**Kick-off: hand-cranked tilting rotary table for milling machines**

Toolrooms and small job shops need to drill and mill at compound angles without building a fixture for each job. We will make a tilting rotary table for them, 300 a year.

**What it must fit**
- Machine tables with 14 mm T-slots and M12 T-bolts. Slot pitch differs from machine to machine.
- The customers' tailstocks: 175 mm centre height with the table upright.
- Their clamping kits for 14 mm T-slots (ISO 299), and Morse taper 4 centres.

**Work and loads**
- Round fixture plates up to 280 mm across and 30 mm thick.
- Work of 100 kg with the table level, or 50 kg upright with its centre of mass 80 mm off the table face.
- Cutting force of 2 kN in any direction, up to 80 mm from the table's centre and 80 mm off its face.
- 200 N m about the table's own axis.

**Use**
- Tilts from level to upright, turns without end, and locks at any angle.
- Reads to 30 seconds of arc in rotation and 5 minutes in tilt.
- Stays where it is set when the hand leaves the crank.
- The table can also be spun freely by hand, for truing up work.
- No more than 60 N at a crank with the 50 kg work, and 150 N at a locking lever.

**Size and mass**
- Table face no more than 290 mm above the machine table when level.
- Within 600 mm wide and 550 mm deep at every tilt, handles included.
- No more than 160 kg, lifted by hoist.

**Environment**
- Coolant, and chips of iron and steel. Daily oiling is acceptable. There is no power supply.

Processes and suppliers are open.

---

## What the loads ask of each axis

At the worst point the cut acts 80 mm off the table face and 80 mm from the centre. If the face lies 80 mm from the tilt axis, the lever is √(160² + 80²) = 179 mm, so 2 kN gives 358 N m about the tilt axis. The 50 kg work upright adds 500 N × 0.16 m = 80 N m. The tilt lock must therefore hold 438 N m, besides the head's own overhang, and the table clamp 200 N m. The cranks only set the angle; the locks carry the cut.

## Tilting a 320 mm table about a 175 mm axis

A 320 mm table leaves a margin around the 280 mm plates. With the tilt axis at 175 mm and the face 80 mm above it, the level height is 255 mm. Upright, the rim comes down to 175 − 160 = 15 mm above the machine table, so the base has a well there, open below. Chips and coolant land on the machine table there, and two 36 × 12 mm tunnels drain the coolant under the rear ledge.

The head hangs on two 64 mm trunnions, between a cheek cast into the base and a bolted-on gear housing. Their inner faces stand 166 mm from the centre, 6 mm beyond the rim.

| Choice | Taken | Alternative | Why it loses |
|---|---|---|---|
| Tilt support | Trunnions on both sides | Hinge at the table's edge | The hinge sits no higher than 175 − 140 = 35 mm, and level work loads the tilt drive with 1,000 N × 0.14 m = 140 N m |
| Tilt drive | Two worm stages, 360:1 | One 36:1 worm | 80 N m / (36 × 0.45) = 4.9 N m, or 103 N at a 48 mm crank; a longer crank would cut the force, but 5 minutes of tilt would still be only 3° of crank |
| Table clamp | Wedge that pulls the table down | Screw against the rim | 8.2 kN × 0.12 × (0.16 + 0.03) m = 187 N m, and it pushes the table sideways |
| Free spinning | Worm swings out of mesh | Cranking only | 90 turns for each revolution |

## Turning by crank or by hand

A single-start worm of module 2.5 drives a 90-tooth wheel under the table: 4° a turn. The wheel is 232 mm outside, so it fits inside the annular bearing face, which runs from 240 to about 290 mm. The worm's lead angle is asin(2.5/28) = 5.1°. A two-start worm would roughly double that and could be driven back.

The dial has 240 one-minute divisions, and its vernier splits them to 10 seconds.

The worm runs 5 mm off centre in a sleeve. Turning the sleeve 75° moves the worm 5 × (cos 65° − cos 140°) = 5.9 mm away from the wheel, against a working depth of 5 mm. A pin and an adjustable screw restore the mesh and take up wear. A cotter locks the sleeve.

## Pulling the table onto its face

The clamp lever has about 65 mm of reach, so 150 N gives 9.8 N m. With friction of 0.12 the M10 screw pushes about 8 kN, and a 25° wedge turns this into about 11 kN on a shoe hooked over a lip of the wheel. The ramp also presses the shoe sideways with about 7 kN, and friction in its bore takes 0.8 kN of the pull. Friction acts at the bearing face and at the lip: 10.2 kN × 0.12 × (0.132 + 0.065) m = 241 N m, but only 201 N m if the oiled faces rub at 0.10.

The spindle takes side load in a 60 mm bore. A bronze plate behind the body keeps the table seated when upright, and jack screws set its end play.

## Cranking and locking the tilt

A 10:1 worm drives the 36:1 worm, so one turn is 1°. The work's 80 N m needs 80 / (360 × 0.28) = 0.8 N m, or 17 N at the 48 mm grip radius. The head's own overhang and the drag of seal and trunnions come on top; about 50 N in all is an estimate. The second worm also has a 5.1° lead and holds the head when the hand leaves the crank.

Two hook bolts pull the tilt scale ring against the housing. Their nuts, at 40 N m, give 40 / (0.2 × 0.012) = 16.7 kN each. Both faces of the ring rub, so even oily at 0.10 they hold 2 × 16.7 kN × 0.10 × 2 × 0.0865 m = 578 N m. A lever-operated disc on the left cheek rubs too, but it pulls the head the other way, so it is not counted. The ring's 10 mm drive pin, taken alone, sees 438 / 0.055 = 8.0 kN, or 101 MPa in shear.

The ring has a flat so that it passes under the table. The hooks sit in the arc that this flat never reaches.

## One machine slot for keys and bolts

Slot pitch varies, so both bolt slots and the key groove lie on one centreline. One free 14 mm T-slot is enough to key and bolt the unit down. The slot keys themselves still have to be drawn.

## Materials and processes at 300 a year

| Pieces | Material | Process | What it asks of the shape |
|---|---|---|---|
| Base, gear housing, tilting body | cast iron | sand cast, stress relieved, machined, painted | 1.2° draft, fillets, 3 mm stock on fitting faces |
| Table, table wheel | cast iron | sand cast, turned; table milled, wheel hobbed; table's top and bearing face ground | slots open at the rim |
| Spindle, worms | alloy steel 42CrMo4 | turned, nitrided, ground | run-out beside threads and journals |
| Tilt wheels | bronze CuAl10 | turned, teeth hobbed | throat, round tooth roots |
| Eccentric sleeve | ductile iron | turned, bored off centre, milled | wall on the thin side |
| Retaining plate | bronze CuSn12 | turned, drilled | flat faces |
| Trunnions, lock disc, scale ring | steel C45 | turned, drilled; left trunnion and ring ground | fits on common axes |
| Hook bolts, clamp wedge and shoe | alloy steel 42CrMo4 | turned, milled; wedge hardened | notches open at the sides |
| Keeper, cotter, dial, vernier collar | free-cutting steel 11SMnPb30 | turned; cotter also milled | simple round blanks |
| Handwheels | aluminium 6061-T6 | turned, broached | through keyways |
| Covers | sheet steel | laser cut, one rolled | one thickness each |
| Warning plate | aluminium 6061-T6 | laser cut, painted, printed | a flat seat on the base |

Thrust ball bearings 51104, 51102 and 51101, O-rings, the shaft nut, keys, pins, screws, oilers, knobs and lifting eyes are bought.

## Building the head before it meets the base

1. Press the rest pads into the base and screw the warning plate to its front.
2. Screw spindle and wheel to the table and lower them into the body. Fit shoe, wedge, clamp screw and retaining plate.
3. Build the worm into its sleeve, then fit sleeve, keeper, cotter, collar, dial and handwheel.
4. Fit the right trunnion and scale ring.
5. Build both tilt stages into the housing.
6. Lay the lower hook in the base and lower the head into the cradle. Slide the left trunnion in through the cheek, and fit disc and lock screw.
7. Fit the upper hook, then slide on the housing, dowel it and screw it down. Screw on the tilt wheel, add 0.13 litre of fluid grease, close the cover and fit the hooks' nuts.
8. Set the stops and the mesh.

## Check against the brief

| Target | Verdict |
|---|---|
| 300 a year | Processes suit it; not costed |
| 14 mm machine slots, M12 bolts, any pitch | Met: 14 mm key groove and 16 mm bolt slots on one line |
| Centre height 175 mm | Met as drawn: 175 mm from foot to table axis; its tolerance must be set before release |
| 14 mm T-slots, Morse 4 | Met: throat 14 mm, head 24 × 9 mm, depth 23 mm; socket 31.267 mm at its mouth |
| 280 mm plates, 30 mm thick | Met: 320 mm table; upright, the well reaches 36 mm beyond its face |
| 100 kg level, 50 kg upright | To be tested |
| 2 kN cut | To be tested; 578 N m of tilt holding calculated at the hooks against 438, plus at most 74 × 9.81 × 0.08 = 58 for the head |
| 200 N m on the table | To be tested; 241 N m calculated at 150 N, but 201 N m with oily faces, which leaves no margin, so the clamp needs a longer lever before release |
| Level to upright, endless rotation, locks anywhere | Met: tilt stops at 0° and 90°, none on the table; friction locks without steps |
| Reading 30 seconds and 5 minutes | Met: 10 seconds and 2 minutes |
| Stays where set | To be tested |
| Free spinning | Met: worm moves out 5.9 mm against 5 mm of tooth |
| 60 N at a crank | To be tested; about 50 N estimated for the tilt, the table crank still to be worked out |
| 150 N at a lever | To be tested for both levers; the hook nuts need a 270 mm spanner to reach 40 N m at 150 N, which must be added to the parts supplied |
| 290 mm level height | Met: 255 mm |
| 600 × 550 mm | Met: about 523 × 458 mm, the depth reached part-way through the tilt; the table handwheel's grip isn't in the model yet, and one like the tilt wheel's makes the width about 564 mm |
| 160 kg, hoisted | To be tested: about 141 kg estimated; eyes seated at 245 mm, above the centre of mass |
| Coolant and chips | Crank shafts sealed, well drained; to be tested |

**Trade-offs I accept**
- Backlash of 0.07 mm and end play of 0.03 mm give the table crank 0.10 / 7.9 × 360 = 4.6° of free play. Settings are approached from one side.
- Reading is finer than proven accuracy. Indexing error depends on the wheel's teeth and must be measured.
- The two tilt locks pull opposite ways, so the scale ring is ground to leave the head only 0.03 mm of float.
- A 5.1° worm holds only while friction stays above about 0.085. Vibration could make it creep, so both locks are closed before cutting.
- The wheels' teeth are hobbed outside. Milled gap by gap, 90 + 36 + 20 = 146 a unit would make 43,800 a year. The table wheel and the 36-tooth tilt wheel share one hob, but both hobs must be made to the worms' size.
- Lifting eyes low on the base, at 58 and 85 mm, could let the unit tip over in its slings. Two M10 eyes therefore screw into the tops of the left cheek and the housing, with their seats at 245 mm. Base and housing, 67 kg, have their centre below 125 mm. Even if the head's 74 kg all lay at the level table's face, the whole would balance at (67 × 125 + 74 × 255) / 141 = 193 mm. The seats lean 15° forward, because the centre of mass lies an estimated 25 mm ahead of the tilt axis. Before release the lift needs a stability test, with the table level and both tilt locks closed.
- The eyes come loose in the box. Left in, the one on the cheek would block the head on its way upright, so both come out after the lift and screws close their holes.
- Level, the head's rib clears the deck by 4 mm. This gap can pinch, though it closes only at cranking speed. A guard over the deck would bar the head's swing, so a plate with the hand-crushing sign, ISO 7010 W024, warns of it on the base's front, just under the gap. The hazard stays open: ISO 13854 asks for 25 mm at fingers, so before release the gap must be widened or a risk assessment must show that slow cranking and the sign suffice.

design.py (build123d, millimetres) builds the pieces and their assembly, and ends with product, the parts list, where each made piece names the folder of its shop programs. Part 1 of 3:

FILE: design.py
"""Hand-cranked tilting rotary table, 320 mm, MT4, drawn with the table upright."""
from functools import cache
from math import acos, asin, atan2, cos, degrees, hypot, pi, radians, sin, sqrt, tan
from typing import NamedTuple

from build123d import *


# Foundry and fits
DRAFT, STOCK = 1.2, 3
PLAY, CLOSE, SNUG, TIGHT, SLIP = 0.04, 0.03, 0.02, 0.02, 0.03  # running, ground, keyed; a dowel's pressed and loose hole
PAD_PRESS, LEVER_PRESS = 0.03, 0.04
END_PLAY, SET_ROOM, SHIM = 0.1, 0.5, 1  # end play as machined; room to take up where it is set
PITCH = {3: 0.5, 4: 0.7, 5: 0.8, 6: 1, 8: 1.25, 10: 1.5, 12: 1.75, 20: 1, 38: 1.5}
CORD, SQUEEZE, GLAND_W = 2, 0.25, 3.2  # O-rings
GLAND = 2 * (CORD - SQUEEZE)
PIN_D, PIN_L, OILWAY_D = 10, 24, 5
TICK_W, TICK_DEPTH = 0.3, 0.25
BREAK, MOUTH_BREAK = 0.5, 0.7  # chamfers on the cut edges that a hand meets, and where a T-slot leaves the rim

# Base and gear housing
CENTRE_H, SPAN, CHEEK_X, HOUSING_X = 175, 166, -196, 241
FRONT_Y, REAR_Y, DECK_Z, CHEEK_R = -175, 125, 128, 75
LEDGE_X, LEDGE_Y, LEDGE_Z, SLOT_W, SLOT_DEPTH = 157, (-213, 167), 32, 16, 26
KEYWAY_W, KEYWAY_DEPTH = 14, 5  # for keys in the machine's T-slot
CRADLE_R, WELL_Y, WELL_X = 87, -48, 88  # the upright table dips into a well that is open below
DRAIN_X, DRAIN_W, DRAIN_H = 58, 36, 12  # two tunnels lead from the well under the rear ledge
HOUSING_SCREWS = [(-141, 133), (-86, 72), (-86, 24), (-161, 18), (3, 24), (72, 22), (91, 75), (104, 24)]
HOUSING_DOWELS = [(-159, 70), (86, 100)]
COVER_D, COVER_T, COVER_GAP, CHAMBER_X, CHAMBER_D = 142, 3, 0.4, 204, 100
EYE_LEAN = 15  # brings the lifting eyes over the centre of mass
WARNING_Z, WARNING_SIZE, WARNING_SCREWS = 100, (50, 32, 2), [(-20, 0), (20, 0)]
STOP_X, STOP_FRONT, STOP_REAR, PAD_D, PAD_T = 29, -151, 128, 18, 10

# Tilting body, about the tilt axis, with the table level
BOX_X, BOX_Y, BOX_Z, DRUM_R = 129, -162, (-28, 37), 148
BARREL_R, BARREL_END, BELLY_R, BELLY_X = 78, 152, 96, 78
FLOOR_Z, THRUST_Z = -14, -66  # inside
GUARD_X, GUARD_T, GUARD_ANGLE, GUARD_HOLE = 70, 1.5, 58, 30
TRUNNION_D, STUB_D, STUB_L, SPIGOT_L = 64, 56, 30, 8
LEFT_OIL_X, RIGHT_OIL_X, SPINDLE_OIL_Z = -179, 185, -30  # oil grooves of the journals
RING_R, RING_FLAT, HOOK_R, HOOK_D, HOOK_HEAD, HOOK_ANGLES = 92, 40, 104, 20, (16, 24), (195.5, 270)
DISC_D, DISC_T, DISC_BORE = 146, 8, 10.5

# Table and spindle
TABLE_D, TABLE_Z, SLOTS, SLOT_START = 320, (44, 80), 6, 62
T_THROAT, T_HEAD, T_HEAD_H, T_DEPTH = 14, 24, 9, 23  # T-slot 14, ISO 299
RINGS, RING_DEPTH = (60, 85, 110, 135), 0.5
REGISTER, MT4_D, MT4_TAPER, MT4_L = (40, 10), 31.267, 0.0519, 95  # Morse taper 4 socket
SPINDLE_D, SPINDLE_BORE, FLANGE_Z, WHEEL_SEAT, WHEEL_HUB, LIP_D, LIP_Z = 60, 28, (28, 40), 140, 188, 124, (-10, 4)
SPINDLE_END, OIL_GROOVE = THRUST_Z + SET_ROOM, (132, 3, 1)  # radius, width, depth
CLAMP_Z, CLAMP_SWING, RIB_Z, RIB_R = -28, 75, -27, 16
SHOE_Y, SHOE_D, SHOE_Z, LIP_NOTCH, RAMP_NOTCH = -54, 30, (-56, 16), (15.5, 10), (15.5, 14)  # notches as width, depth
WEDGE_D, WEDGE_Z, WEDGE, WEDGE_LEAD, RAMP_DROP, CLAMP_BUSH_Z, CLAMP_BUSH_NOSE = 18, (-99, -30), 25, 2.5, 6.5, (-27, -1), 18.5
BUTTON, BUTTON_NECK, WEDGE_LIP, GUIDE_Z, GUIDE_SLOT = (8, 3), 5.5, 2.5, -62, (4.2, 50, -81, 3.5)  # slot as width, length, middle, depth
ROOF_Y, ROOF_D, ROOF_Z = -64, 62, LIP_Z[0] - 1  # a boss under the table's wheel backs the wedge
BALL_D, LEVER_L, LEVER_SEAT, LEVER_RISE = 18, 56, 7.5, 17


class Drive(NamedTuple):
    """A right-handed worm and its throated wheel, 20 degree pressure angle."""
    module: float
    teeth: int
    starts: int
    worm_d: float
    worm_l: float
    face: float
    backlash: float

    @property
    def helix(self): return degrees(asin(self.starts * self.module / self.worm_d))
    @property
    def pitch(self): return pi * self.module / cos(radians(self.helix))
    @property
    def lead(self): return self.starts * self.pitch
    @property
    def wheel_d(self): return self.teeth * self.pitch / pi
    @property
    def centres(self): return (self.wheel_d + self.worm_d) / 2
    @property
    def worm_tip(self): return self.worm_d + 2 * self.module
    @property
    def worm_root(self): return self.worm_d - 2.5 * self.module
    @property
    def wheel_tip(self): return self.wheel_d + 2 * self.module
    @property
    def wheel_outside(self): return self.wheel_tip + 0.6 * self.module
    @property
    def ratio(self): return self.starts / self.teeth

    def gap(self, d):
        """Width of the worm's groove at diameter d."""
        return self.pitch / 2 + (d - self.worm_d) * tan(radians(20))


class Bearing(NamedTuple):
    """A thrust ball bearing, ISO 104. It centres on its shaft, and floats in its seat."""
    bore: float
    d: float
    height: float
    washer: float = 3

    @property
    def seat(self): return self.d + 0.5


# Drives: 90:1 turns the table, 10:1 and 36:1 tilt it
TURN, FIRST, TILT = Drive(2.5, 90, 1, 28, 50, 16, 0.07), Drive(1.5, 20, 2, 16, 24, 12, 0.1), Drive(2.5, 36, 1, 28, 32, 20, 0.1)
WORM_BEARING, INPUT_BEARING, TILT_BEARING = Bearing(20, 35, 10), Bearing(15, 28, 9), Bearing(12, 26, 9)  # 51104, 51102, 51101
SKEW, WORM_Z, WORM_FACE, WORM_COLLAR, JOURNAL_D = 5, 1, 173, 56, 22
SLEEVE_D, SLEEVE_NOSE, SLEEVE_STEP, SLEEVE_FLANGE, THROW, THROW_ANGLE, SWING = 52, 48.5, 45, (70, 12), 5, 65, 75
STOP_PIN, KEEPER_AT, KEEPER_D, KEEPER_LIP = (29.5, 163), (41, 139), 20, 4
MESH_SCREW_Z, COTTER_AT, COTTER_D, COTTER_Y, SEAL_Z = -18, (-30.5, -35), 18, (9, 32), -52
DIAL_D, DIAL_T, DIAL_SEAT, DIAL_PAD, VERNIER_T, TURN_WHEEL_D, TURN_HUB = 94, 15, 38, (4.8, 3), 9, 135, 52
TILT_X, INPUT_Z, BOSS_Y, BUSH_D, BUSH_L, BUSH_FLANGE = 216, 108, -182, 30, 38, (56, 12)
TILT_WHEEL_D, TILT_HUB, GRIP_AT, GRIP_L = 124, 30, (48, -77), 42
SHAFT_D, SHAFT_BORE, SHAFT_TOP, PINION_HUB, PLUG_Z, PLUG_D = 14, 36, 17, 12, 3, 38
PLATE_T, STUB_OUT, GEAR_RECESS, PLUG_SOCKET, NOSE_D, NOSE_END = 8, 26, 5, 20, 10, -32
TURN_RIM, TILT_RIM, CAP_T, KEEPER_T, M5_CONE, GRIP_BORE, GRIP_SEAT = TURN_HUB + 13, TILT_HUB + 12, 4, 9, 2.9, 8.1, 34.6
INPUT_X = TILT_X - FIRST.centres


def polar(r, angle):
    return r * cos(radians(angle)), r * sin(radians(angle))


def circle(r, count, start=0):
    return [polar(r, start + 360 * k / count) for k in range(count)]


def frame(origin, x, z):
    return Plane(origin, x_dir=x, z_dir=z).location


def on(place, points):
    return [place * Pos(*point) for point in points]


def level(z, down=False):
    """The plane at height z, looking up or down."""
    return Pos(0, 0, z) * Rot(180 * down, 0, 0)


def side(x):
    """The plane at x that looks to the right; its axes are y and z."""
    return Plane.YZ.offset(x).location


def shoulder(y, z):
    """Where the straight edge that rises from (y, z) runs into the round top of a cheek."""
    angle = atan2(z - CENTRE_H, y) + acos(CHEEK_R / hypot(y, z - CENTRE_H)) * (1 if y > 0 else -1)
    return CHEEK_R * cos(angle), CENTRE_H + CHEEK_R * sin(angle)


# Places on the base
UPRIGHT = Pos(0, 0, CENTRE_H) * Rot(-90, 0, 0)
HOOKS = [side(BARREL_END) * Pos(0, CENTRE_H) * Rot(0, 0, a) * Pos(HOOK_R, 0) * Rot(0, 0, 180) for a in HOOK_ANGLES]
TILT_SHAFT = Pos(TILT_X, -TILT.centres, CENTRE_H) * Rot(0, 0, 90)
PINION = Pos(TILT_X, -TILT.centres, INPUT_Z) * Rot(0, 0, 180)
INPUT = frame((INPUT_X, -TILT.centres, INPUT_Z), (1, 0, 0), (0, -1, 0))
BOSS_Z = -BOSS_Y - TILT.centres
BOSS = INPUT * Pos(0, 0, BOSS_Z)
INPUT_SHOULDER = BOSS_Z + BUSH_FLANGE[1] + END_PLAY
TILT_WHEEL_Z = INPUT_SHOULDER + SHIM
PLUG = Pos(TILT_X, -TILT.centres, PLUG_Z)
EYES = [Pos(x, 0, CENTRE_H) * Rot(EYE_LEAN, 0, 0) * level(CHEEK_R) for x in ((CHEEK_X - SPAN) / 2, INPUT_X)]  # the eyes are screwed in only for the lift
WARNING = frame((0, FRONT_Y + 4 * (WARNING_Z + STOCK) / (DECK_Z + STOCK), WARNING_Z), (1, 0, 0), (0, -DECK_Z - STOCK, 4))  # on the drafted front, under the gap that can pinch
TILT_OILERS = [Pos(x, 0, CENTRE_H) * Rot(-55, 0, 0) * level(CHEEK_R) for x in (LEFT_OIL_X, RIGHT_OIL_X, TILT_X)]  # both trunnions and the gears
PADS = [Pos(STOP_X, STOP_FRONT, DECK_Z + 1), frame((STOP_X, WELL_Y + 2, CENTRE_H - STOP_REAR), (1, 0, 0), (0, 1, 0))]
TILT_VERNIER = frame((SPAN, 0, CENTRE_H), (0, -1, 0), (-1, 0, 0))
VERNIER_SIZE, VERNIER_SCREWS = (107, 20, 8), [(102, -5), (102, 5)]

# Places on the tilting body
WORM_OFFSET = polar(THROW, THROW_ANGLE)
WORM = Rot(0, 0, SKEW) * frame((0, -TURN.centres, WORM_Z), (0, 1, 0), (-1, 0, 0))
SLEEVE = WORM * Pos(-WORM_OFFSET[0], -WORM_OFFSET[1], WORM_FACE)
SLEEVE_Z = SLEEVE.position.Z
COLLAR_Z = WORM_FACE + SLEEVE_FLANGE[1]
HUB_Z, WORM_BEARING_Z = COLLAR_Z + VERNIER_T + PLAY + SHIM, COLLAR_Z - 11
TABLE = Rot(0, 0, -90)  # at zero, one T-slot lies along the tilt axis
UNDERSIDE = SLEEVE * frame((0, SLEEVE_Z - BOX_Z[0], 0), (1, 0, 0), (0, 1, 0))
COTTER_AXIS = SLEEVE * frame((COTTER_AT[0], 0, COTTER_AT[1]), (1, 0, 0), (0, 1, 0))
RIGHT_END = frame((BARREL_END, 0, 0), (0, 0, -1), (1, 0, 0))
LEFT_END = frame((-SPAN, 0, 0), (0, 0, -1), (-1, 0, 0))
LOCK = LEFT_END * Pos(0, 0, -CHEEK_X - SPAN + DISC_T) * Rot(0, 0, -80)
CLAMP = frame((0, BOX_Y, CLAMP_Z), (-1, 0, 0), (0, -1, 0))
LOCK_BALL, CLAMP_BALL, CLAMP_LOCK = 20, 23, 24
POINTER, POINTER_SCREWS = Rot(0, 0, 210) * Pos(TABLE_D / 2 + 0.5, 0, BOX_Z[1]), [(9, -6), (9, 6)]
GUARD_SCREWS = [(x, a) for x in (7 - GUARD_X, GUARD_X - 7) for a in (5 - GUARD_ANGLE, GUARD_ANGLE - 5)]
OILERS = [SLEEVE * frame((-35, -11, -58), (0, 0, 1), (-1, 0, 0)), frame((66, BOX_Y, -2), (1, 0, 0), (0, -1, 0)),
          frame((0, DRUM_R - 1, 30), (1, 0, 0), (0, 1, 0))]  # the last feeds the bearing face of the table
SPINDLE_OILER = Pos(0, SPINDLE_D / 2, SPINDLE_OIL_Z) * Rot(-105, 0, 0) * level(57)
CHAMBER_DRAIN = frame((0, DRUM_R, FLOOR_Z + 5), (1, 0, 0), (0, 1, 0))  # lowest when the table is upright
TRUNNION_L = TILT_X - TILT.face / 2 + GEAR_RECESS - BARREL_END
TRUNNION_SCREWS, TRUNNION_PIN = [polar(22, a) for a in (60, 120, 240, 300)], Pos(22, 0)
RING_SCREWS, RING_PIN = [polar(55, a) for a in (-90, -30, 30, 90)], Pos(55, 0)
WHEEL_SCREWS, SPINDLE_SCREWS, PLATE_SCREWS = circle(82, SLOTS), circle(40, 4, 45), circle(22, 4, 45)
BUSH_SCREWS, COLLAR_SCREWS, COVER_SCREWS, DISC_PIN = circle(21, 3, 90), circle(26, 2), circle(65, 4, 5), circle(22, 2, 90)


class Holes(NamedTuple):
    """Like holes. The z of each place points out of the metal."""
    places: list
    d: float
    depth: float
    kind: str = "drill"  # or tap, ream, bore
    counterbore: tuple = None
    countersink: float = None

    @property
    def core(self):
        """Diameter and depth of the hole under a thread."""
        return round(self.d - PITCH[self.d], 1), self.depth + 3 * PITCH[self.d]

    @property
    def seats(self):
        """Where the screws' heads bear."""
        return [place * Pos(0, 0, -self.counterbore[1] if self.counterbore else 0) for place in self.places]


AXIS_AT = [(0, CENTRE_H)]
BASE_HOLES = {
    "cheek face": Holes([side(12 - SPAN) * Pos(0, CENTRE_H)], 2 * CRADLE_R - 4, 12 + CLOSE, "bore"),
    "trunnion": Holes([frame((CHEEK_X, 0, CENTRE_H), (0, 1, 0), (-1, 0, 0))], TRUNNION_D, -CHEEK_X - SPAN + 1, "bore"),
    "housing": Holes(on(side(SPAN), HOUSING_SCREWS), 10, 19, "tap"),
    "dowels": Holes(on(side(SPAN), HOUSING_DOWELS), 8 - TIGHT, 13, "ream"),
    "pads": Holes(PADS, PAD_D, PAD_T, "bore"),
    "eye": Holes(EYES[:1], 10, 22, "tap", (26, 2)),
    "warning": Holes(on(WARNING, WARNING_SCREWS), 3, 8, "tap"),
    "keys": Holes(on(level(KEYWAY_DEPTH, True), [(0, -LEDGE_Y[0] - 42), (0, -LEDGE_Y[1] + 42)]), 6, 14, "tap"),
    "oiler": Holes(TILT_OILERS[:1], 6 - TIGHT, 7, "ream"),
    "oilway": Holes(TILT_OILERS[:1], OILWAY_D, CHEEK_R - TRUNNION_D / 2 + 1),
}
HOUSING_HOLES = {
    "cover": Holes(on(side(HOUSING_X), AXIS_AT), COVER_D, COVER_T, "bore"),
    "chamber": Holes(on(side(HOUSING_X), AXIS_AT), CHAMBER_D, HOUSING_X - CHAMBER_X, "bore"),
    "trunnion": Holes(on(side(CHAMBER_X), AXIS_AT), TRUNNION_D, CHAMBER_X - SPAN + 1, "bore"),
    "plug": Holes([PLUG * Rot(180, 0, 0)], PLUG_D, 25, "tap", (PLUG_D + 5, 4)),
    "shaft": Holes([PLUG * Rot(180, 0, 0)], SHAFT_BORE, INPUT_Z + FIRST.face - PLUG_Z, "bore"),
    "worm room": Holes([PLUG * Rot(180, 0, 0)], TILT.worm_tip + 1, CENTRE_H + SHAFT_TOP + 1 - PLUG_Z, "bore"),
    "bearing": Holes([TILT_SHAFT * level(SHAFT_TOP, True)], TILT_BEARING.seat, TILT_BEARING.height, "bore"),
    "shaft end": Holes([TILT_SHAFT * level(SHAFT_TOP + TILT_BEARING.height, True)], TILT_BEARING.bore, 10, "ream"),
    "boss face": Holes([BOSS * level(STOCK)], BUSH_FLANGE[0] + 4, STOCK, "bore"),
    "bush seat": Holes([BOSS], BUSH_D, BUSH_L + INPUT_BEARING.height + 2, "bore"),
    "input": Holes([BOSS], 24, BOSS_Z + 18, "bore"),
    "input end": Holes([INPUT * Pos(0, 0, -18)], NOSE_D, 17, "ream"),
    "bush": Holes(on(BOSS, BUSH_SCREWS), 5, 12, "tap"),
    "hooks": Holes([hook * Pos(0, 0, HOUSING_X - BARREL_END) for hook in HOOKS], HOOK_D, HOUSING_X - SPAN + 1, "ream", (36, 2)),
    "screws": Holes(on(side(HOUSING_X), HOUSING_SCREWS), 11, HOUSING_X - SPAN + 1, counterbore=(18, 11)),
    "dowels": Holes(on(side(HOUSING_X), HOUSING_DOWELS), 8, HOUSING_X - SPAN + 1, "ream"),
    "cover screws": Holes(on(side(HOUSING_X - COVER_T) * Pos(0, CENTRE_H), COVER_SCREWS), 3, 6, "tap"),
    "vernier": Holes(on(TILT_VERNIER, VERNIER_SCREWS), 3, 9, "tap"),
    "eye": Holes(EYES[1:], 10, 22, "tap", (26, 2)),
    "oilers": Holes(TILT_OILERS[1:], 6 - TIGHT, 7, "ream"),
    "trunnion oilway": Holes(TILT_OILERS[1:2], OILWAY_D, CHEEK_R - TRUNNION_D / 2 + 1),
    "gear oilway": Holes(TILT_OILERS[2:], OILWAY_D, CHEEK_R - CHAMBER_D / 2 + 1),
}
STOP_PIN_AT = polar(*STOP_PIN)
BODY_HOLES = {
    "spindle": Holes([level(FLOOR_Z)], SPINDLE_D, FLOOR_Z - THRUST_Z + 4, "bore"),
    "thrust face": Holes([level(THRUST_Z - STOCK, True)], 90, STOCK, "bore"),
    "roof face": Holes([Pos(0, ROOF_Y, ROOF_Z + STOCK)], ROOF_D, STOCK, "bore"),
    "shoe": Holes([Pos(0, SHOE_Y, ROOF_Z)], SHOE_D, ROOF_Z + BELLY_R, "bore"),
    "sleeve": Holes([SLEEVE], SLEEVE_D, SLEEVE_STEP + 1, "bore"),
    "seal lead-in": Holes([SLEEVE * level(-SLEEVE_STEP - 1)], SLEEVE_NOSE - 1, 2, countersink=SLEEVE_NOSE + 1.2),
    "sleeve nose": Holes([SLEEVE], SLEEVE_NOSE, WORM_FACE - WORM_COLLAR + 10, "bore"),
    "worm room": Holes([SLEEVE], 44, WORM_FACE + 60, "bore"),
    "left trunnion": Holes([LEFT_END], STUB_D, STUB_L + 1, "bore"),
    "right trunnion": Holes([RIGHT_END], TRUNNION_D, SPIGOT_L, "bore"),
    "stub screw": Holes([Pos(20 - SPAN, 0) * level(-BARREL_R, True)], 8, BARREL_R - STUB_D / 2 + 2, "ream", (14, 22), 15),
    "wheel screws": Holes(on(RIGHT_END * Pos(0, 0, -SPIGOT_L), TRUNNION_SCREWS), 8, 20, "tap"),
    "wheel pin": Holes([RIGHT_END * TRUNNION_PIN * level(-SPIGOT_L)], PIN_D + SLIP, PIN_L / 2 + 2, "ream"),
    "ring pin": Holes([RIGHT_END * RING_PIN], PIN_D - TIGHT, PIN_L / 2 + 2, "ream"),
    "ring": Holes(on(RIGHT_END, RING_SCREWS), 8, 18, "tap"),
    "clamp bush": Holes([CLAMP], 20, CLAMP_LOCK - 2.5, "tap"),
    "clamp room": Holes([CLAMP], 19, 2 - CLAMP_BUSH_Z[0], "bore"),
    "wedge": Holes([CLAMP], WEDGE_D, -WEDGE_Z[0], "ream"),
    "guide pin": Holes([Pos(0, BOX_Y - GUIDE_Z, FLOOR_Z)], 4 - TIGHT / 2, 8, "ream"),
    "clamp lock": Holes([Pos(0, BOX_Y + CLAMP_LOCK) * level(RIB_Z - RIB_R, True)], 4, 8, "tap"),
    "cotter": Holes([COTTER_AXIS * level(SLEEVE_Z - BOX_Z[0])], COTTER_D, SLEEVE_Z - BOX_Z[0] - COTTER_Y[0] + 4, "ream", countersink=COTTER_D + 2 * BREAK),
    "cotter screw": Holes([COTTER_AXIS * level(SLEEVE_Z - BOX_Z[1], True)], 6.6, 40, counterbore=(11, 7), countersink=12),
    "mesh screw": Holes(on(UNDERSIDE, [(STOP_PIN_AT[0], -MESH_SCREW_Z)]), 6, 21, "tap", countersink=7),
    "keeper": Holes(on(SLEEVE, [polar(*KEEPER_AT)]), 5, 8.5, "tap"),
    "stops": Holes(on(level(BOX_Z[0], True), [(STOP_X, -STOP_FRONT), (STOP_X, -STOP_REAR)]), 10, 16, "tap", (20, 2)),
    "guard": Holes([Pos(x, 0) * Rot(a, 0, 0) * level(-BELLY_R, True) for x, a in GUARD_SCREWS], 5, 10, "tap"),
    "oilers": Holes([*OILERS, SPINDLE_OILER], 6 - TIGHT, 7, "ream"),
    "oilways": Holes(OILERS, 3, 19),
    "oil riser": Holes([Pos(0, OIL_GROOVE[0], TABLE_Z[0])], 3, 14),
    "spindle oilway": Holes([SPINDLE_OILER], OILWAY_D, 59),
    "drain": Holes([CHAMBER_DRAIN], 6, 14, "tap", (13, 2)),
    "drainway": Holes([CHAMBER_DRAIN], 5, 32),
    "pointer": Holes(on(POINTER, POINTER_SCREWS), 4, 10, "tap"),
}
PIN_ROOM = [((SLEEVE * Pos(u, v)).position.Y, SLEEVE_Z - v, r) for u, v, r in ((-10, 14.5, 4), (-33, 14.5, 4), (-33, -12, 16), (-20, -28, 6), (-10, -28, 4))]
PIN_ROOM_X = -136  # the stop pin swings in this pocket
TABLE_HOLES = {"wheel": Holes(on(level(TABLE_Z[0], True), WHEEL_SCREWS), 8, 18, "tap"),
               "spindle": Holes(on(level(FLANGE_Z[1], True), SPINDLE_SCREWS), 8, 21, "tap")}
SPINDLE_HOLES = {"flange": Holes(on(level(FLANGE_Z[0], True), SPINDLE_SCREWS), 9, 13),
                 "plate": Holes(on(level(SPINDLE_END, True), PLATE_SCREWS), 6, 14, "tap")}
WHEEL_HOLES = {"screws": Holes(on(Rot(0, 0, -SKEW) * level(LIP_Z[0], True), WHEEL_SCREWS), 9, 55, counterbore=(15, 9))}
PLATE_HOLES = {"screws": Holes(on(level(PLATE_T), PLATE_SCREWS), 6.6, PLATE_T + 1),
               "jacks": Holes(on(level(PLATE_T) * Rot(0, 0, 45), PLATE_SCREWS), 6, PLATE_T + 2, "tap")}
CLAMP_BUSH_HOLES = {"spanner": Holes(on(level(CLAMP_BUSH_Z[1]), circle(7.2, 2)), 2.5, 4)}
SLEEVE_HOLES = {"journal": Holes([Pos(*WORM_OFFSET, SLEEVE_FLANGE[1])], JOURNAL_D, COLLAR_Z - WORM_COLLAR + 1, "ream"),
                "collar": Holes(on(Pos(*WORM_OFFSET, SLEEVE_FLANGE[1]), COLLAR_SCREWS), 4, 8, "tap"),
                "pin": Holes([Pos(*STOP_PIN_AT, SLEEVE_FLANGE[1])], 5 - TIGHT, 13, "ream")}
SLEEVE_SEATS = {"bearing": Holes([Pos(*WORM_OFFSET, SLEEVE_FLANGE[1])], WORM_BEARING.seat, COLLAR_Z - WORM_BEARING_Z, "bore"),
                "gland": Holes([Pos(*WORM_OFFSET, WORM_BEARING_Z - WORM_FACE)], JOURNAL_D + GLAND, GLAND_W, "bore", countersink=JOURNAL_D + GLAND + 1)}
SLEEVE_OILWAY = {"oilway": Holes([Pos(0, 0, -58) * Rot(0, 0, 205) * Rot(0, 90, 0) * level(SLEEVE_NOSE / 2)], 5, 24)}
COLLAR_HOLES = {"screws": Holes(on(level(VERNIER_T), COLLAR_SCREWS), 4.5, VERNIER_T + 1, countersink=9)}
DIAL_HOLES = {"lock": Holes([Pos(0, 0, 10) * Rot(90, 0, 0) * level(DIAL_D / 2)], 6, (DIAL_D - DIAL_SEAT) / 2 + 3, "tap")}
TURN_WHEEL_HOLES = {"grip": Holes([Pos(*polar(55, 20), TURN_RIM)], 6, 18, "tap")}
TILT_WHEEL_HOLES = {"grip": Holes([Pos(*polar(*GRIP_AT), TILT_RIM)], 6, 17, "tap")}
STUB_SCREW = Pos(0, 0, -20) * Rot(0, 90, 0) * level(STUB_D / 2)
STUB_HOLES = {"shoulder": Holes([STUB_SCREW], 8, 9, "ream"), "screw": Holes([STUB_SCREW], 6, 21, "tap"),
              "pin": Holes(on(level(STUB_OUT), DISC_PIN), 6 - TIGHT, 12, "ream")}
DISC_HOLES = {"pin": Holes(on(level(-3, True), DISC_PIN), 6 + SLIP, 8, "ream")}
TRUNNION_HOLES = {"screws": Holes(on(level(TRUNNION_L), TRUNNION_SCREWS), 9, TRUNNION_L + SPIGOT_L + 1),
                  "pins": Holes([TRUNNION_PIN * level(TRUNNION_L)], PIN_D - TIGHT, TRUNNION_L + SPIGOT_L + 1, "ream")}
TILT_GEAR_HOLES = {"screws": Holes(on(level(TILT.face / 2), TRUNNION_SCREWS), 9, TILT.face - 2),
                   "pin": Holes([TRUNNION_PIN * level(TILT.face / 2)], PIN_D + SLIP, TILT.face - 2, "ream")}
RING_T = SPAN - BARREL_END
HOOK_PIN_SLOT, HOOK_PIN_DEPTH = [(-2.53, 0, 2), (2.53, 0, 2), (2.53, -17, 2), (-2.53, -17, 2)], 9  # keeps a hook bolt from turning
HOOK_HOLES = {"pin": Holes([level(RING_T + 5) * Rot(90, 0, 0) * level(HOOK_D / 2)], 5 - TIGHT, HOOK_D + 1, "ream")}
RING_HOLES = {"screws": Holes(on(level(RING_T), RING_SCREWS), 9, RING_T + 1, counterbore=(15, 9)),
              "pin": Holes([RING_PIN * level(RING_T)], PIN_D + SLIP, RING_T + 1, "ream")}
PIN_Z = -FIRST.face / 2 - PINION_HUB / 2
PINION_HOLES = {"pin": Holes([Pos(0, 0, PIN_Z) * Rot(90, 0, 0) * level(11)], 5, 23, "ream")}
SHAFT_HOLES = {"pin": Holes([Pos(0, 0, INPUT_Z - CENTRE_H + PIN_Z) * Rot(0, 90, 0) * level(SHAFT_D / 2)], 5 - TIGHT, SHAFT_D + 1, "ream")}
BUSH_HOLES = {"screws": Holes(on(level(BUSH_FLANGE[1]), BUSH_SCREWS), 5.5, BUSH_FLANGE[1] + 1, counterbore=(10, 6))}
PLUG_HOLES = {"spanner": Holes(on(level(0, True), circle(11, 2)), 5, 6)}
COVER_HOLES = {"screws": Holes(on(level(COVER_T), COVER_SCREWS), 3.4, COVER_T + 1, countersink=6.8)}
VERNIER_HOLES = {"screws": Holes(on(level(VERNIER_SIZE[2]), VERNIER_SCREWS), 3.4, VERNIER_SIZE[2] + 1)}
POINTER_SIZE = (15, 24, 9)
POINTER_HOLES = {"screws": Holes(on(level(POINTER_SIZE[2]), POINTER_SCREWS), 4.5, POINTER_SIZE[2] + 1)}
WARNING_HOLES = {"screws": Holes(on(level(WARNING_SIZE[2]), WARNING_SCREWS), 3.4, WARNING_SIZE[2] + 1, countersink=6.8)}

# Scales, as (angle, from, to) of each tick
TABLE_TICKS = [(k, TABLE_Z[0], TABLE_Z[0] + (8 if k % 10 == 0 else 6 if k % 5 == 0 else 4)) for k in range(360)]  # degrees
DIAL_TICKS = [(1.5 * k, 0, 6 if k % 10 == 0 else 4.5 if k % 5 == 0 else 3) for k in range(240)]  # minutes
COLLAR_TICKS = [(165 + 2.75 * k, VERNIER_T - (5 if k % 6 == 0 else 3), VERNIER_T) for k in range(-6, 7)]  # 10 seconds
RING_TICKS = [(k / 2 - 93.5, 0, 10 if k % 10 == 0 else 8 if k % 2 == 0 else 6.5) for k in range(195)]  # half degrees
VERNIER_TICKS = [(3.5 - 7 * k / 15, RING_R, RING_R + (5 if k % 5 == 0 else 3.5)) for k in range(16)]  # 2 minutes

# Parallel keys, DIN 6885, as (width, length, middle, depth in the shaft, depth in the hub)
TURN_KEY, TILT_KEY = (5, 25, HUB_Z + 24, 3, 2.3), (4, 16, TILT_WHEEL_Z + 14, 2.5, 1.8)
TURN_SEAT, TILT_SEAT = 16, 12


def outline(points, plane=Plane.XY):
    """A face through (u, v) or (u, v, corner radius)."""
    with BuildSketch(plane) as sketch:
        with BuildLine():
            Polyline([p[:2] for p in points], close=True)
        make_face()
        for u, v, *radius in points:
            if radius and radius[0]:
                fillet(sketch.vertices().sort_by_distance((u, v))[0], radius[0])
    return sketch.sketch


def half_section(points):
    """Half section of a turned piece, through (diameter, z), (diameter, z, chamfer) or (diameter, z, 0, radius)."""
    with BuildSketch(Plane.XZ) as sketch:
        add(Plane.XZ.to_local_coords(outline([(d / 2, z, *rest[1:]) for d, z, *rest in points], Plane.XZ)))
        for d, z, *rest in points:
            if rest and rest[0]:
                chamfer(sketch.vertices().sort_by_distance((d / 2, z))[0], rest[0])
    return sketch.sketch


def turn(points):
    revolve(half_section(points), Axis.Z)


def groove(d, z, width=3, depth=1):
    """Four points of a half section, in a journal of diameter d."""
    return (d, z - width / 2), (d - 2 * depth, z - width / 2), (d - 2 * depth, z + width / 2), (d, z + width / 2)


def drill(table):
    for holes in table.values():
        steps = [(holes.d, holes.depth), holes.counterbore, holes.core if holes.kind == "tap" else None]
        with Locations(*[place * Pos(0, 0, 1) for place in holes.places]):
            for d, depth in filter(None, steps):
                Cylinder(d / 2, depth + 1, align=(Align.CENTER, Align.CENTER, Align.MAX), mode=Mode.SUBTRACT)
        if holes.countersink:
            with Locations(*holes.places):
                CounterSinkHole(holes.d / 2, holes.countersink / 2, holes.depth, 90)


def cut_box(low, high):
    with Locations(low):
        Box(*(b - a for a, b in zip(low, high)), align=Align.MIN, mode=Mode.SUBTRACT)


def faces_at(part, *places):
    return [face for place in places for face in part.faces().filter_by(Plane(place)) if abs(Plane(place).to_local_coords(face.center()).Z) < 0.001]


def rims(part, *places):
    """The square outside edges of the flat faces at some places, with the mouths of all but small holes."""
    edges = set()
    for face in faces_at(part, *places):
        down = face.normal_at() * -0.1
        for edge in (edge for wire in face.wires() if wire.length > 50 for edge in wire.edges()):
            if not all(part.is_inside(edge @ 0.5 + down + way * down.cross(edge % 0.5)) for way in (-2, 2)):
                edges.add(edge)
    return part.edges().filter_by(lambda edge: edge in edges)


def spot_face_rim(part, holes):
    return part.edges().filter_by(lambda edge: abs((edge @ 0.5 - holes.places[0].position).length - holes.counterbore[0] / 2) < 0.05)


def bevel(face, edges):
    """Breaks the edges in which a machined face meets drafted walls."""
    up = face.normal_at()
    for edge in edges:
        out = (edge % 0.5).cross(up)
        out *= 1 if out.dot(edge @ 0.5 - face.center()) > 0 else -1
        with Locations(frame(edge @ 0.5 - (up + out) * BREAK / 2, edge % 0.5, up + out)):
            Box(edge.length + 4, 4, 2, align=(Align.CENTER, Align.CENTER, Align.MIN), mode=Mode.SUBTRACT)


def rim_ticks(r, ticks):
    vee = outline([(r - TICK_DEPTH, 0), (r + TICK_DEPTH, -TICK_W), (r + TICK_DEPTH, TICK_W)]).face()
    add([Solid.extrude(Rot(0, 0, angle) * Pos(0, 0, low) * vee, (0, 0, high - low)) for angle, low, high in ticks], mode=Mode.SUBTRACT)


def face_ticks(z, ticks, depth=0.2):
    vee = outline([(0, z - depth), (-1, z + 1 - depth), (1, z + 1 - depth)], Plane.YZ).face()
    add([Rot(0, 0, angle) * Solid.extrude(Pos(near, 0) * vee, (far - near, 0, 0)) for angle, near, far in ticks], mode=Mode.SUBTRACT)


def flank(drive, z, way):
    """One side of a tooth gap in the plane z, from root to tip: what the worm's thread sweeps as the wheel rolls along it."""
    pitch_r, crest = drive.wheel_d / 2, sqrt((drive.worm_tip / 2 + 0.1) ** 2 - z**2)
    thread = []
    for k in range(1000):
        x = crest * (1 - k / 1200)
        half_width = (drive.pitch + drive.backlash - drive.gap(2 * hypot(x, z))) / 2
        thread.append((drive.centres - x, half_width + way * drive.lead * atan2(z, x) / (2 * pi)))
    swept = lambda r: max(y / pitch_r + abs(acos(x / r) - sqrt(r**2 - x**2) / pitch_r) for x, y in thread if x <= r)
    root, top = drive.centres - crest, drive.wheel_outside / 2 + 0.1
    return [Vector(*polar(r, way * degrees(swept(r))), z) for r in (root + (top - root) * (k / 6) ** 1.5 for k in range(7))]


def teeth(drive, middle=0):
    """The throat of a worm wheel and its round-bottomed tooth gaps; a tooth stands on +x in the middle of the face."""
    sections = []
    for z in (k * (drive.face + 0.4) / 6 for k in range(-3, 4)):
        left, right = flank(drive, z, 1), flank(drive, z, -1)[::-1]
        foot = (left[0] + right[-1]) / 2
        root, beyond = foot - Vector(foot.X, foot.Y).normalized() * drive.module / 4, Vector(drive.wheel_outside / 2 + 1, 0, z)
        sides = [Edge.make_spline(points, parameters=list(range(7))) for points in (left, right)]
        sections.append(Wire([sides[0], Edge.make_line(left[-1], beyond), Edge.make_line(beyond, right[0]), sides[1], Edge.make_three_point_arc(right[-1], root, left[0])]))
    gap = Solid.make_loft(sections)
    with Locations((0, 0, middle)):
        Torus(drive.centres, drive.worm_d / 2 - drive.module, mode=Mode.SUBTRACT)
        with PolarLocations(0, drive.teeth, 180 / drive.teeth):
            add(gap, mode=Mode.SUBTRACT)


def worm_groove(drive):
    """The worm's groove, which crosses +x at z = 0."""
    root, over = drive.worm_root, drive.worm_tip + 0.4
    section = outline([(d / 2, way * drive.gap(d) / 2) for d, way in ((root, -1), (over, -1), (over, 1), (root, 1))], Plane.XZ).face()
    coil = Solid.sweep(section, Wire([Edge.make_helix(drive.lead, drive.lead, drive.worm_d / 2)]), is_frenet=True)
    reach = int(drive.worm_l / 2 / drive.pitch) + 1
    for k in range(-reach - drive.starts, reach + 1):
        add(Pos(0, 0, k * drive.pitch) * coil, mode=Mode.SUBTRACT)


def keyway(key, d):
    width, length, middle, depth = key[:4]
    with BuildSketch(Plane((d / 2 - depth, 0, middle), x_dir=(0, 0, 1), z_dir=(1, 0, 0))) as slot:
        SlotOverall(length, width)
    extrude(slot.sketch, depth + 1, mode=Mode.SUBTRACT)


def cheek_outline(x, front, foot):
    """The end view of a cheek: its front edge, round top and sloping back."""
    rise, fall = shoulder(*front[-1][:2]), shoulder(REAR_Y, 0)
    back = REAR_Y + (fall[0] - REAR_Y) * foot / fall[1]
    with BuildSketch(Plane.YZ.offset(x)) as sketch:
        with BuildLine():
            Polyline(fall, (back, foot), (FRONT_Y, foot), *front, rise)
            ThreePointArc(rise, (0, CENTRE_H + CHEEK_R), fall)
        make_face()
        for corner in front:
            fillet(sketch.vertices().sort_by_distance(corner)[0], 6)
    return sketch.sketch


def boss(place, d, length):
    """A round boss with machining stock on its face."""
    add(place * Solid.revolve(half_section([(0, -length), (d, -length), (d, STOCK - 1), (0, STOCK)]).face(), 360, Axis.Z))


def base_core():
    with BuildPart() as core:
        extrude(outline([(-160, -STOCK), (-62, -STOCK), (-65, 66, 8), (-94, 87, 30), (-107, 112, 6), (-156, 112, 8)], Plane.YZ), 200, both=True)
        extrude(outline([(-178, -STOCK), (138, -STOCK), (134, 112, 8), (-174, 112, 8)], Plane.XZ), 200, both=True, mode=Mode.INTERSECT)
    return core.part


@cache
def base_casting():
    foot, top, plate = -STOCK, CENTRE_H + CHEEK_R, LEDGE_Z + STOCK
    about_axis = Axis((0, 0, CENTRE_H), (1, 0, 0))
    at_axis = Plane.XY.offset(CENTRE_H)
    y, z = HOUSING_SCREWS[0]
    with BuildPart() as screw_boss:
        extrude(outline([(y - 16, DECK_Z - 2), (y + 16, DECK_Z - 2), (y + 13, z + 13, 10), (y - 13, z + 13, 10)], Plane.YZ), 200, both=True)
        extrude(outline([(BOX_X - 9, DECK_Z - 2), (SPAN + 2.8, DECK_Z - 2), (SPAN + 2, z + 14), (BOX_X + 6, z + 14)], Plane.XZ), 200, both=True, mode=Mode.INTERSECT)
    with BuildPart() as bed:
        extrude(outline([(FRONT_Y, foot), (WELL_Y + 1, foot), (WELL_Y - 2, DECK_Z), (FRONT_Y + 4, DECK_Z, 3)], Plane.YZ), 200, both=True)
        extrude(outline([(-SPAN - 30, foot), (SPAN + 6, foot), (SPAN + STOCK, DECK_Z), (-SPAN, DECK_Z), (-SPAN - 14, 90)], Plane.XZ), 200, both=True, mode=Mode.INTERSECT)
        add(screw_boss.part)
        revolve(outline([(-200, 0), (-200, CRADLE_R), (-110, CRADLE_R, 5), (-104, BELLY_R + 7, 5), (100, BELLY_R + 7, 5), (106, CRADLE_R, 5), (126, CRADLE_R, 5), (132, BELLY_R + 7, 5), (200, BELLY_R + 7), (200, 0)], at_axis), about_axis, mode=Mode.SUBTRACT)
    with BuildPart() as end_wall:
        extrude(cheek_outline(130, [(FRONT_Y + 4, 112)], foot), 50, dir=(1, 0, 0))
        extrude(outline([(130, foot), (SPAN + 6, foot), (SPAN + STOCK + 0.4, 112), (130, 112)], Plane.XZ.offset(-WELL_Y + 10)), -200, mode=Mode.INTERSECT)
        revolve(outline([(100, 0), (100, 240), (132, 240), (140, 117, 8), (151, BELLY_R + 7, 4), (200, BELLY_R + 7), (200, 0)], at_axis), about_axis, mode=Mode.SUBTRACT)
    with BuildPart() as cheek:
        extrude(cheek_outline(CHEEK_X - 10, [(FRONT_Y + 4 * 129 / 131, 126), (-100, 126)], foot), 60, dir=(1, 0, 0))
        extrude(outline([(CHEEK_X - 6, foot), (8 - SPAN, foot), (2.5 - SPAN, top + 1), (CHEEK_X - 1.5, top + 1)], Plane.XZ), 200, both=True, mode=Mode.INTERSECT)
    with BuildPart() as casting:
        extrude(outline([(x, y, 5) for x, y in ((-LEDGE_X, LEDGE_Y[0]), (LEDGE_X, LEDGE_Y[0]), (LEDGE_X, LEDGE_Y[1]), (-LEDGE_X, LEDGE_Y[1]))], Plane.XY.offset(foot)), plate - foot, taper=DRAFT)
        extrude(outline([(-SPAN, WELL_Y - 6), (0, WELL_Y - 6), (0, REAR_Y - 2), (-SPAN, REAR_Y - 2)], Plane.XY.offset(foot)), plate - foot, taper=DRAFT)
        extrude(outline([(-WELL_X, WELL_Y + 4, 12), (WELL_X, WELL_Y + 4, 12), (WELL_X, 116, 12), (-WELL_X, 116, 12)], Plane.XY.offset(plate)), foot - plate, taper=3, mode=Mode.SUBTRACT)
        add([bed.part, end_wall.part, cheek.part])
        add(base_core(), mode=Mode.SUBTRACT)
    return casting.part


LEDGE_CUTS = [((-200, -220, LEDGE_Z), (200, FRONT_Y - 1, 50)), ((-200, REAR_Y + 2, LEDGE_Z), (200, 180, 50))]
CHEEK_CUT = ((-SPAN - CLOSE, -180, DECK_Z), (-150, 130, 260))
KEYWAY_CUT = ((-KEYWAY_W / 2, -220, -1), (KEYWAY_W / 2, 180, KEYWAY_DEPTH))
DRAIN_CUTS = [((x - DRAIN_W / 2, 100, -1), (x + DRAIN_W / 2, 180, DRAIN_H)) for x in (-DRAIN_X, DRAIN_X)]
HOOK_ROOM, HOOK_ROOM_X = [(-16, 54, 8), (16, 54, 8), (16, 100, 8), (-16, 100, 8)], 132  # for the lower hook's head

BASE_FACES = [level(0, True), level(DRAIN_H, True), level(LEDGE_Z), side(CHEEK_X), side(-SPAN - CLOSE), side(SPAN),
              *(frame((0, y, 0), (1, 0, 0), (0, 1, 0)) for y in (LEDGE_CUTS[0][1][1], LEDGE_CUTS[1][0][1])),
              *(frame((0, y, -STOCK), (1, 0, 0), (0, y, abs(y) * tan(radians(DRAFT)))) for y in LEDGE_Y)]


def make_base():
    with BuildPart() as base:
        add(base_casting())
        split(bisect_by=Plane.XY)
        split(bisect_by=Plane.YZ.offset(CHEEK_X))
        split(bisect_by=Plane.YZ.offset(SPAN), keep=Keep.BOTTOM)
        for box in (*LEDGE_CUTS, CHEEK_CUT, KEYWAY_CUT, *DRAIN_CUTS):
            cut_box(*box)
        extrude(outline(HOOK_ROOM, Plane.YZ.offset(HOOK_ROOM_X)), 40, dir=(1, 0, 0), mode=Mode.SUBTRACT)
        with BuildSketch():
            with Locations(*[(0, y) for y in LEDGE_Y]):
                SlotOverall(2 * SLOT_DEPTH, SLOT_W, rotation=90)
        extrude(amount=LEDGE_Z, mode=Mode.SUBTRACT)
        drill(BASE_HOLES)
        chamfer(rims(base.part, *BASE_FACES), BREAK)
    return base.part


def housing_cores():
    with BuildPart() as cores:
        for pocket in ([(-147, 32, 10), (-101, 32, 10), (-101, 84, 10), (-147, 84, 10)], [(22, 38, 10), (76, 38, 10), (70, 118, 10), (22, 104, 10)]):
            extrude(outline(pocket, Plane.YZ.offset(SPAN - STOCK)), 60, dir=(1, 0, 0), taper=2)
        fillet([edge for face in cores.faces().group_by(Axis.X)[-1] for edge in face.edges()], 5)
    return cores.part


@cache
def housing_casting():
    with BuildPart() as casting:
        parting = cheek_outline(INPUT_X, [(FRONT_Y + 8, 136)], PLUG_Z - STOCK)
        extrude(parting, HOUSING_X - INPUT_X, dir=(1, 0, 0), taper=DRAFT)
        fillet(casting.faces().sort_by(Axis.X)[-1].edges(), 2.5)
        extrude(parting, INPUT_X - SPAN + STOCK, dir=(-1, 0, 0), taper=DRAFT)
        boss(BOSS, BUSH_FLANGE[0], 26)
        chamber = half_section([(0, STOCK), (CHAMBER_D - 2 * STOCK - 2.5, STOCK, 0, 3), (CHAMBER_D - 2 * STOCK, HOUSING_X - CHAMBER_X), (0, HOUSING_X - CHAMBER_X)])
        revolve(side(CHAMBER_X) * Pos(0, CENTRE_H) * chamber, Axis((0, 0, CENTRE_H), (1, 0, 0)), mode=Mode.SUBTRACT)
        add(housing_cores(), mode=Mode.SUBTRACT)
    return casting.part


def make_housing():
    """Both tilt stages run in fluid grease; cover, bush and plug go on with sealant."""
    with BuildPart() as housing:
        add(housing_casting())
        split(bisect_by=Plane.YZ.offset(SPAN))
        split(bisect_by=Plane.XY.offset(PLUG_Z))
        for hook in HOOKS:
            extrude(hook * level(RING_T) * outline(HOOK_PIN_SLOT), HOOK_PIN_DEPTH, dir=(1, 0, 0), mode=Mode.SUBTRACT)
        drill(HOUSING_HOLES)
        plug_mouth = rims(housing.part, level(PLUG_Z)).filter_by(GeomType.CIRCLE)
        chamfer(rims(housing.part, side(SPAN), side(HOUSING_X), BOSS) + plug_mouth, BREAK)
        foot = faces_at(housing.part, level(PLUG_Z))[0]
        bevel(foot, [edge for edge in foot.outer_wire().edges() if edge.length > 10 and edge.center().X > SPAN + 2 * BREAK])
    return housing.part


def body_core():
    """The chamber of the table's wheel, with two pockets that thin the barrel."""
    with BuildPart() as core:
        for way in (-1, 1):
            extrude(outline([(way * x, y, 12) for x, y in ((48, -44), (96, -44), (96, 44), (48, 44))], Plane.XY.offset(FLOOR_Z)), 36, dir=(0, 0, -1), taper=3)
        fillet([edge for face in core.faces().group_by(Axis.Z)[0] for edge in face.edges()], 5)
        turn([(0, FLOOR_Z), (236, FLOOR_Z, 0, 3), (240, TABLE_Z[0] + STOCK), (0, TABLE_Z[0] + STOCK)])
        roof = half_section([(0, FLOOR_Z), (ROOF_D, FLOOR_Z), (ROOF_D - 2 * (ROOF_Z + STOCK - FLOOR_Z), ROOF_Z + STOCK), (0, ROOF_Z + STOCK)])
        revolve(Pos(0, ROOF_Y) * roof, Axis((0, ROOF_Y, 0), (0, 0, 1)), mode=Mode.SUBTRACT)
    return core.part


@cache
def body_casting():
    left, right = -SPAN - STOCK, BARREL_END + STOCK
    end, high, low, far, ridge = ((SLEEVE * Pos(u, 0, z)).position for u, z in ((-40, 14), (-40, COTTER_AT[1]), (-35.5, COTTER_AT[1]), (-37, 32 - WORM_FACE), (-32, COTTER_AT[1])))
    with BuildSketch() as plan:
        add(outline([(left, -40), (left, end.Y, 3), (high.X, high.Y), (low.X, low.Y), (far.X, BOX_Y), (BOX_X, BOX_Y, 10), (BOX_X, -40)]))
        Circle(DRUM_R)
        with Locations((ridge.X, ridge.Y)):
            Circle(14)
        fillet(plan.vertices().sort_by_distance((ridge.X, ridge.Y))[:2], 12)
    below = lambda depth: Solid.extrude_taper(plan.face(), (0, 0, depth), DRAFT).mirror(Plane.XY)
    with BuildPart() as barrel:
        revolve(outline([(left - 1, 0), (left - 1, BARREL_R), (-BELLY_X - 5, BARREL_R, 5), (-BELLY_X, BELLY_R, 5), (BELLY_X, BELLY_R, 5), (BELLY_X + 5, BARREL_R, 5), (right + 1, BARREL_R), (right + 1, 0)]), Axis.X)
        extrude(outline([(left + 1.8, -100), (right - 1.8, -100), (right, 0), (right - 1, BOX_Z[1]), (left + 1, BOX_Z[1]), (left, 0)], Plane.XZ), 100, both=True, mode=Mode.INTERSECT)
    with BuildPart() as rib, Locations(CLAMP * Pos(0, CLAMP_Z - RIB_Z, -40)):
        Cylinder(RIB_R, 90)
    with BuildPart() as blends:
        add([barrel.part, rib.part])
        extrude(outline(circle(300, 4), Plane.XY.offset(BOX_Z[0])), 130)
        fillet(blends.edges(Select.NEW).filter_by(lambda edge: 60 < abs(edge.center().Y) < 150), 4)
        extrude(level(BOX_Z[0]) * offset(plan.sketch, -3.5, mode=Mode.PRIVATE), 18, dir=(0, 0, -1), mode=Mode.INTERSECT)
    with BuildPart() as casting:
        extrude(plan.sketch, BOX_Z[1], taper=DRAFT)
        add(below(-BOX_Z[0]))
        fillet([e for f in casting.faces().filter_by(Axis.Z) for e in f.edges()], 2)
        extrude(Face(Wire.make_circle(DRUM_R - 3)), TABLE_Z[0] + STOCK, taper=DRAFT)
        add([barrel.part, rib.part & below(44), blends.part])
        add(body_core(), mode=Mode.SUBTRACT)
        revolve(half_section([(0, -BELLY_R), (100, -BELLY_R), (98, THRUST_Z - STOCK, 0, 3), (0, THRUST_Z - STOCK)]), Axis.Z, mode=Mode.SUBTRACT)
    return casting.part


END_STEP = (CHEEK_R, BARREL_R + 5, 4)
BODY_FACES = [level(TABLE_Z[0]), LEFT_END, LEFT_END * level(-END_STEP[2]), RIGHT_END]


def make_body():
    with BuildPart() as body:
        add(body_casting())
        split(bisect_by=Plane.XY.offset(TABLE_Z[0]), keep=Keep.BOTTOM)
        for end in (LEFT_END, RIGHT_END, SLEEVE):
            split(bisect_by=Plane(end), keep=Keep.BOTTOM)
        with BuildSketch(LEFT_END):
            Circle(END_STEP[1])
            Circle(END_STEP[0], mode=Mode.SUBTRACT)
        extrude(amount=-END_STEP[2], mode=Mode.SUBTRACT)
        with BuildSketch(level(TABLE_Z[0])):
            Circle(OIL_GROOVE[0] + OIL_GROOVE[1] / 2)
            Circle(OIL_GROOVE[0] - OIL_GROOVE[1] / 2, mode=Mode.SUBTRACT)
        extrude(amount=-OIL_GROOVE[2], mode=Mode.SUBTRACT)
        extrude(outline(PIN_ROOM, Plane.YZ.offset(PIN_ROOM_X)), 30, dir=(-1, 0, 0), mode=Mode.SUBTRACT)
        drill(BODY_HOLES)
        sleeve_mouth = faces_at(body.part, SLEEVE)[0].inner_wires().sort_by(SortBy.LENGTH)[-1].edges()
        chamfer(rims(body.part, *BODY_FACES).filter_by(lambda edge: edge.length > 60) + sleeve_mouth + spot_face_rim(body.part, BODY_HOLES["drain"]), BREAK)
        worm_face, corner = faces_at(body.part, SLEEVE)[0], min(faces_at(body.part, LEFT_END), key=lambda face: face.area)
        bevel(worm_face, [edge for edge in worm_face.outer_wire().edges() if edge.center().X > BREAK - SPAN])
        bevel(corner, corner.edges().filter_by(Axis.Y))
    return body.part


TABLE_OUTLINE = [(SPINDLE_D, FLANGE_Z[1], 0.5), (WHEEL_SEAT - 3 * PLAY, FLANGE_Z[1], 0.5), (WHEEL_SEAT - 3 * PLAY, TABLE_Z[0]),
                 (TABLE_D, TABLE_Z[0], BREAK), (TABLE_D, TABLE_Z[1], 1), (SPINDLE_D, TABLE_Z[1], 0.5)]


def slot_section(inset=0):
    """Across a T-slot, from above the table down one side and up the other."""
    floor = TABLE_Z[1] - T_DEPTH
    half = [(T_THROAT / 2, TABLE_Z[1] + 3), (T_THROAT / 2, floor + T_HEAD_H - inset), (T_HEAD / 2, floor + T_HEAD_H - inset), (T_HEAD / 2, floor + inset)]
    return [(way * (u - inset), z) for way in (-1, 1) for u, z in half[::-way]]


def make_table():
    top = TABLE_Z[1]
    with BuildPart() as table:
        turn(TABLE_OUTLINE)
        for width, height in ((T_THROAT, T_DEPTH), (T_HEAD, T_HEAD_H)):
            with BuildSketch(Plane.XY.offset(top - T_DEPTH)):
                with PolarLocations(SLOT_START + TABLE_D / 4, SLOTS, 180 / SLOTS):
                    SlotCenterToCenter(TABLE_D / 2, width)
            extrude(amount=height, mode=Mode.SUBTRACT)
        with BuildSketch(Plane.XY.offset(top - BREAK)):
            with PolarLocations(SLOT_START + TABLE_D / 4, SLOTS, 180 / SLOTS):
                SlotCenterToCenter(TABLE_D / 2, T_THROAT)
        extrude(amount=2 * BREAK, taper=-45, mode=Mode.SUBTRACT)
        with BuildSketch(*[Plane(Rot(0, 0, 360 * (k + 0.5) / SLOTS) * side(TABLE_D / 2 - MOUTH_BREAK)) for k in range(SLOTS)]):
            add(outline(slot_section()))
        extrude(amount=2 * MOUTH_BREAK, taper=-45, mode=Mode.SUBTRACT)
        for r in RINGS:
            revolve(outline([(r, top - RING_DEPTH), (r + 2 * RING_DEPTH, top + RING_DEPTH), (r - 2 * RING_DEPTH, top + RING_DEPTH)], Plane.XZ), Axis.Z, mode=Mode.SUBTRACT)
        drill(TABLE_HOLES)
        rim_ticks(TABLE_D / 2, TABLE_TICKS)
    return table.part

def make_spindle():
    top, mouth, end, d = TABLE_Z[1], TABLE_Z[1] - REGISTER[1], SPINDLE_END, SPINDLE_D - CLOSE
    with BuildPart() as spindle:
        turn([(SPINDLE_BORE, end, 0.5), (d, end, 1), *groove(d, SPINDLE_OIL_Z), (d, FLANGE_Z[0]), (100, FLANGE_Z[0], 0.5), (100, FLANGE_Z[1], 0.5), (d, FLANGE_Z[1]), (d, top, 0.5),
              (REGISTER[0], top, 0.5), (REGISTER[0], mouth), (MT4_D, mouth), (MT4_D - MT4_TAPER * MT4_L, mouth - MT4_L), (SPINDLE_BORE, mouth - MT4_L)])
        drill(SPINDLE_HOLES)
    return spindle.part


RIM_Z = (WORM_Z - TURN.face / 2, WORM_Z + TURN.face / 2)
TABLE_GEAR = [(LIP_D, LIP_Z[0], 0.5), (WHEEL_HUB, LIP_Z[0]), (WHEEL_HUB, RIM_Z[0]), (TURN.wheel_outside, RIM_Z[0]), (TURN.wheel_outside, RIM_Z[1]), (WHEEL_HUB, RIM_Z[1]),
              (WHEEL_HUB, TABLE_Z[0], 1), (WHEEL_SEAT, TABLE_Z[0], 1), (WHEEL_SEAT, LIP_Z[1]), (LIP_D, LIP_Z[1])]


def make_table_gear():
    """It is centred by indicator before its screws are tightened."""
    with BuildPart() as gear:
        turn(TABLE_GEAR)
        teeth(TURN, WORM_Z)
        drill(WHEEL_HOLES)
    return gear.part


def make_retaining_plate():
    """Four screws pull and four jack, to set the end play of the table."""
    with BuildPart() as plate:
        turn([(SPINDLE_BORE, 0, 0.5), (84, 0, 0.5), (84, PLATE_T, 1), (SPINDLE_BORE, PLATE_T, 0.5)])
        drill(PLATE_HOLES)
    return plate.part


LIP_FLOOR, RAMP = Pos(0, -SHOE_D / 2, LIP_Z[1] - LIP_NOTCH[0]), Pos(0, -SHOE_D / 2, CLAMP_Z - RAMP_DROP) * Rot(WEDGE, 0, 0)
SHOE_FLAT, SHOE_FLAT_SIZE = Rot(0, 0, 90) * LIP_FLOOR, (LIP_NOTCH[0] + SHOE_Z[1] - LIP_Z[1] + 2, LIP_NOTCH[1])
SHOE_HOLES = {"handle": Holes([level(SHOE_Z[0], True)], 6, 12, "tap")}
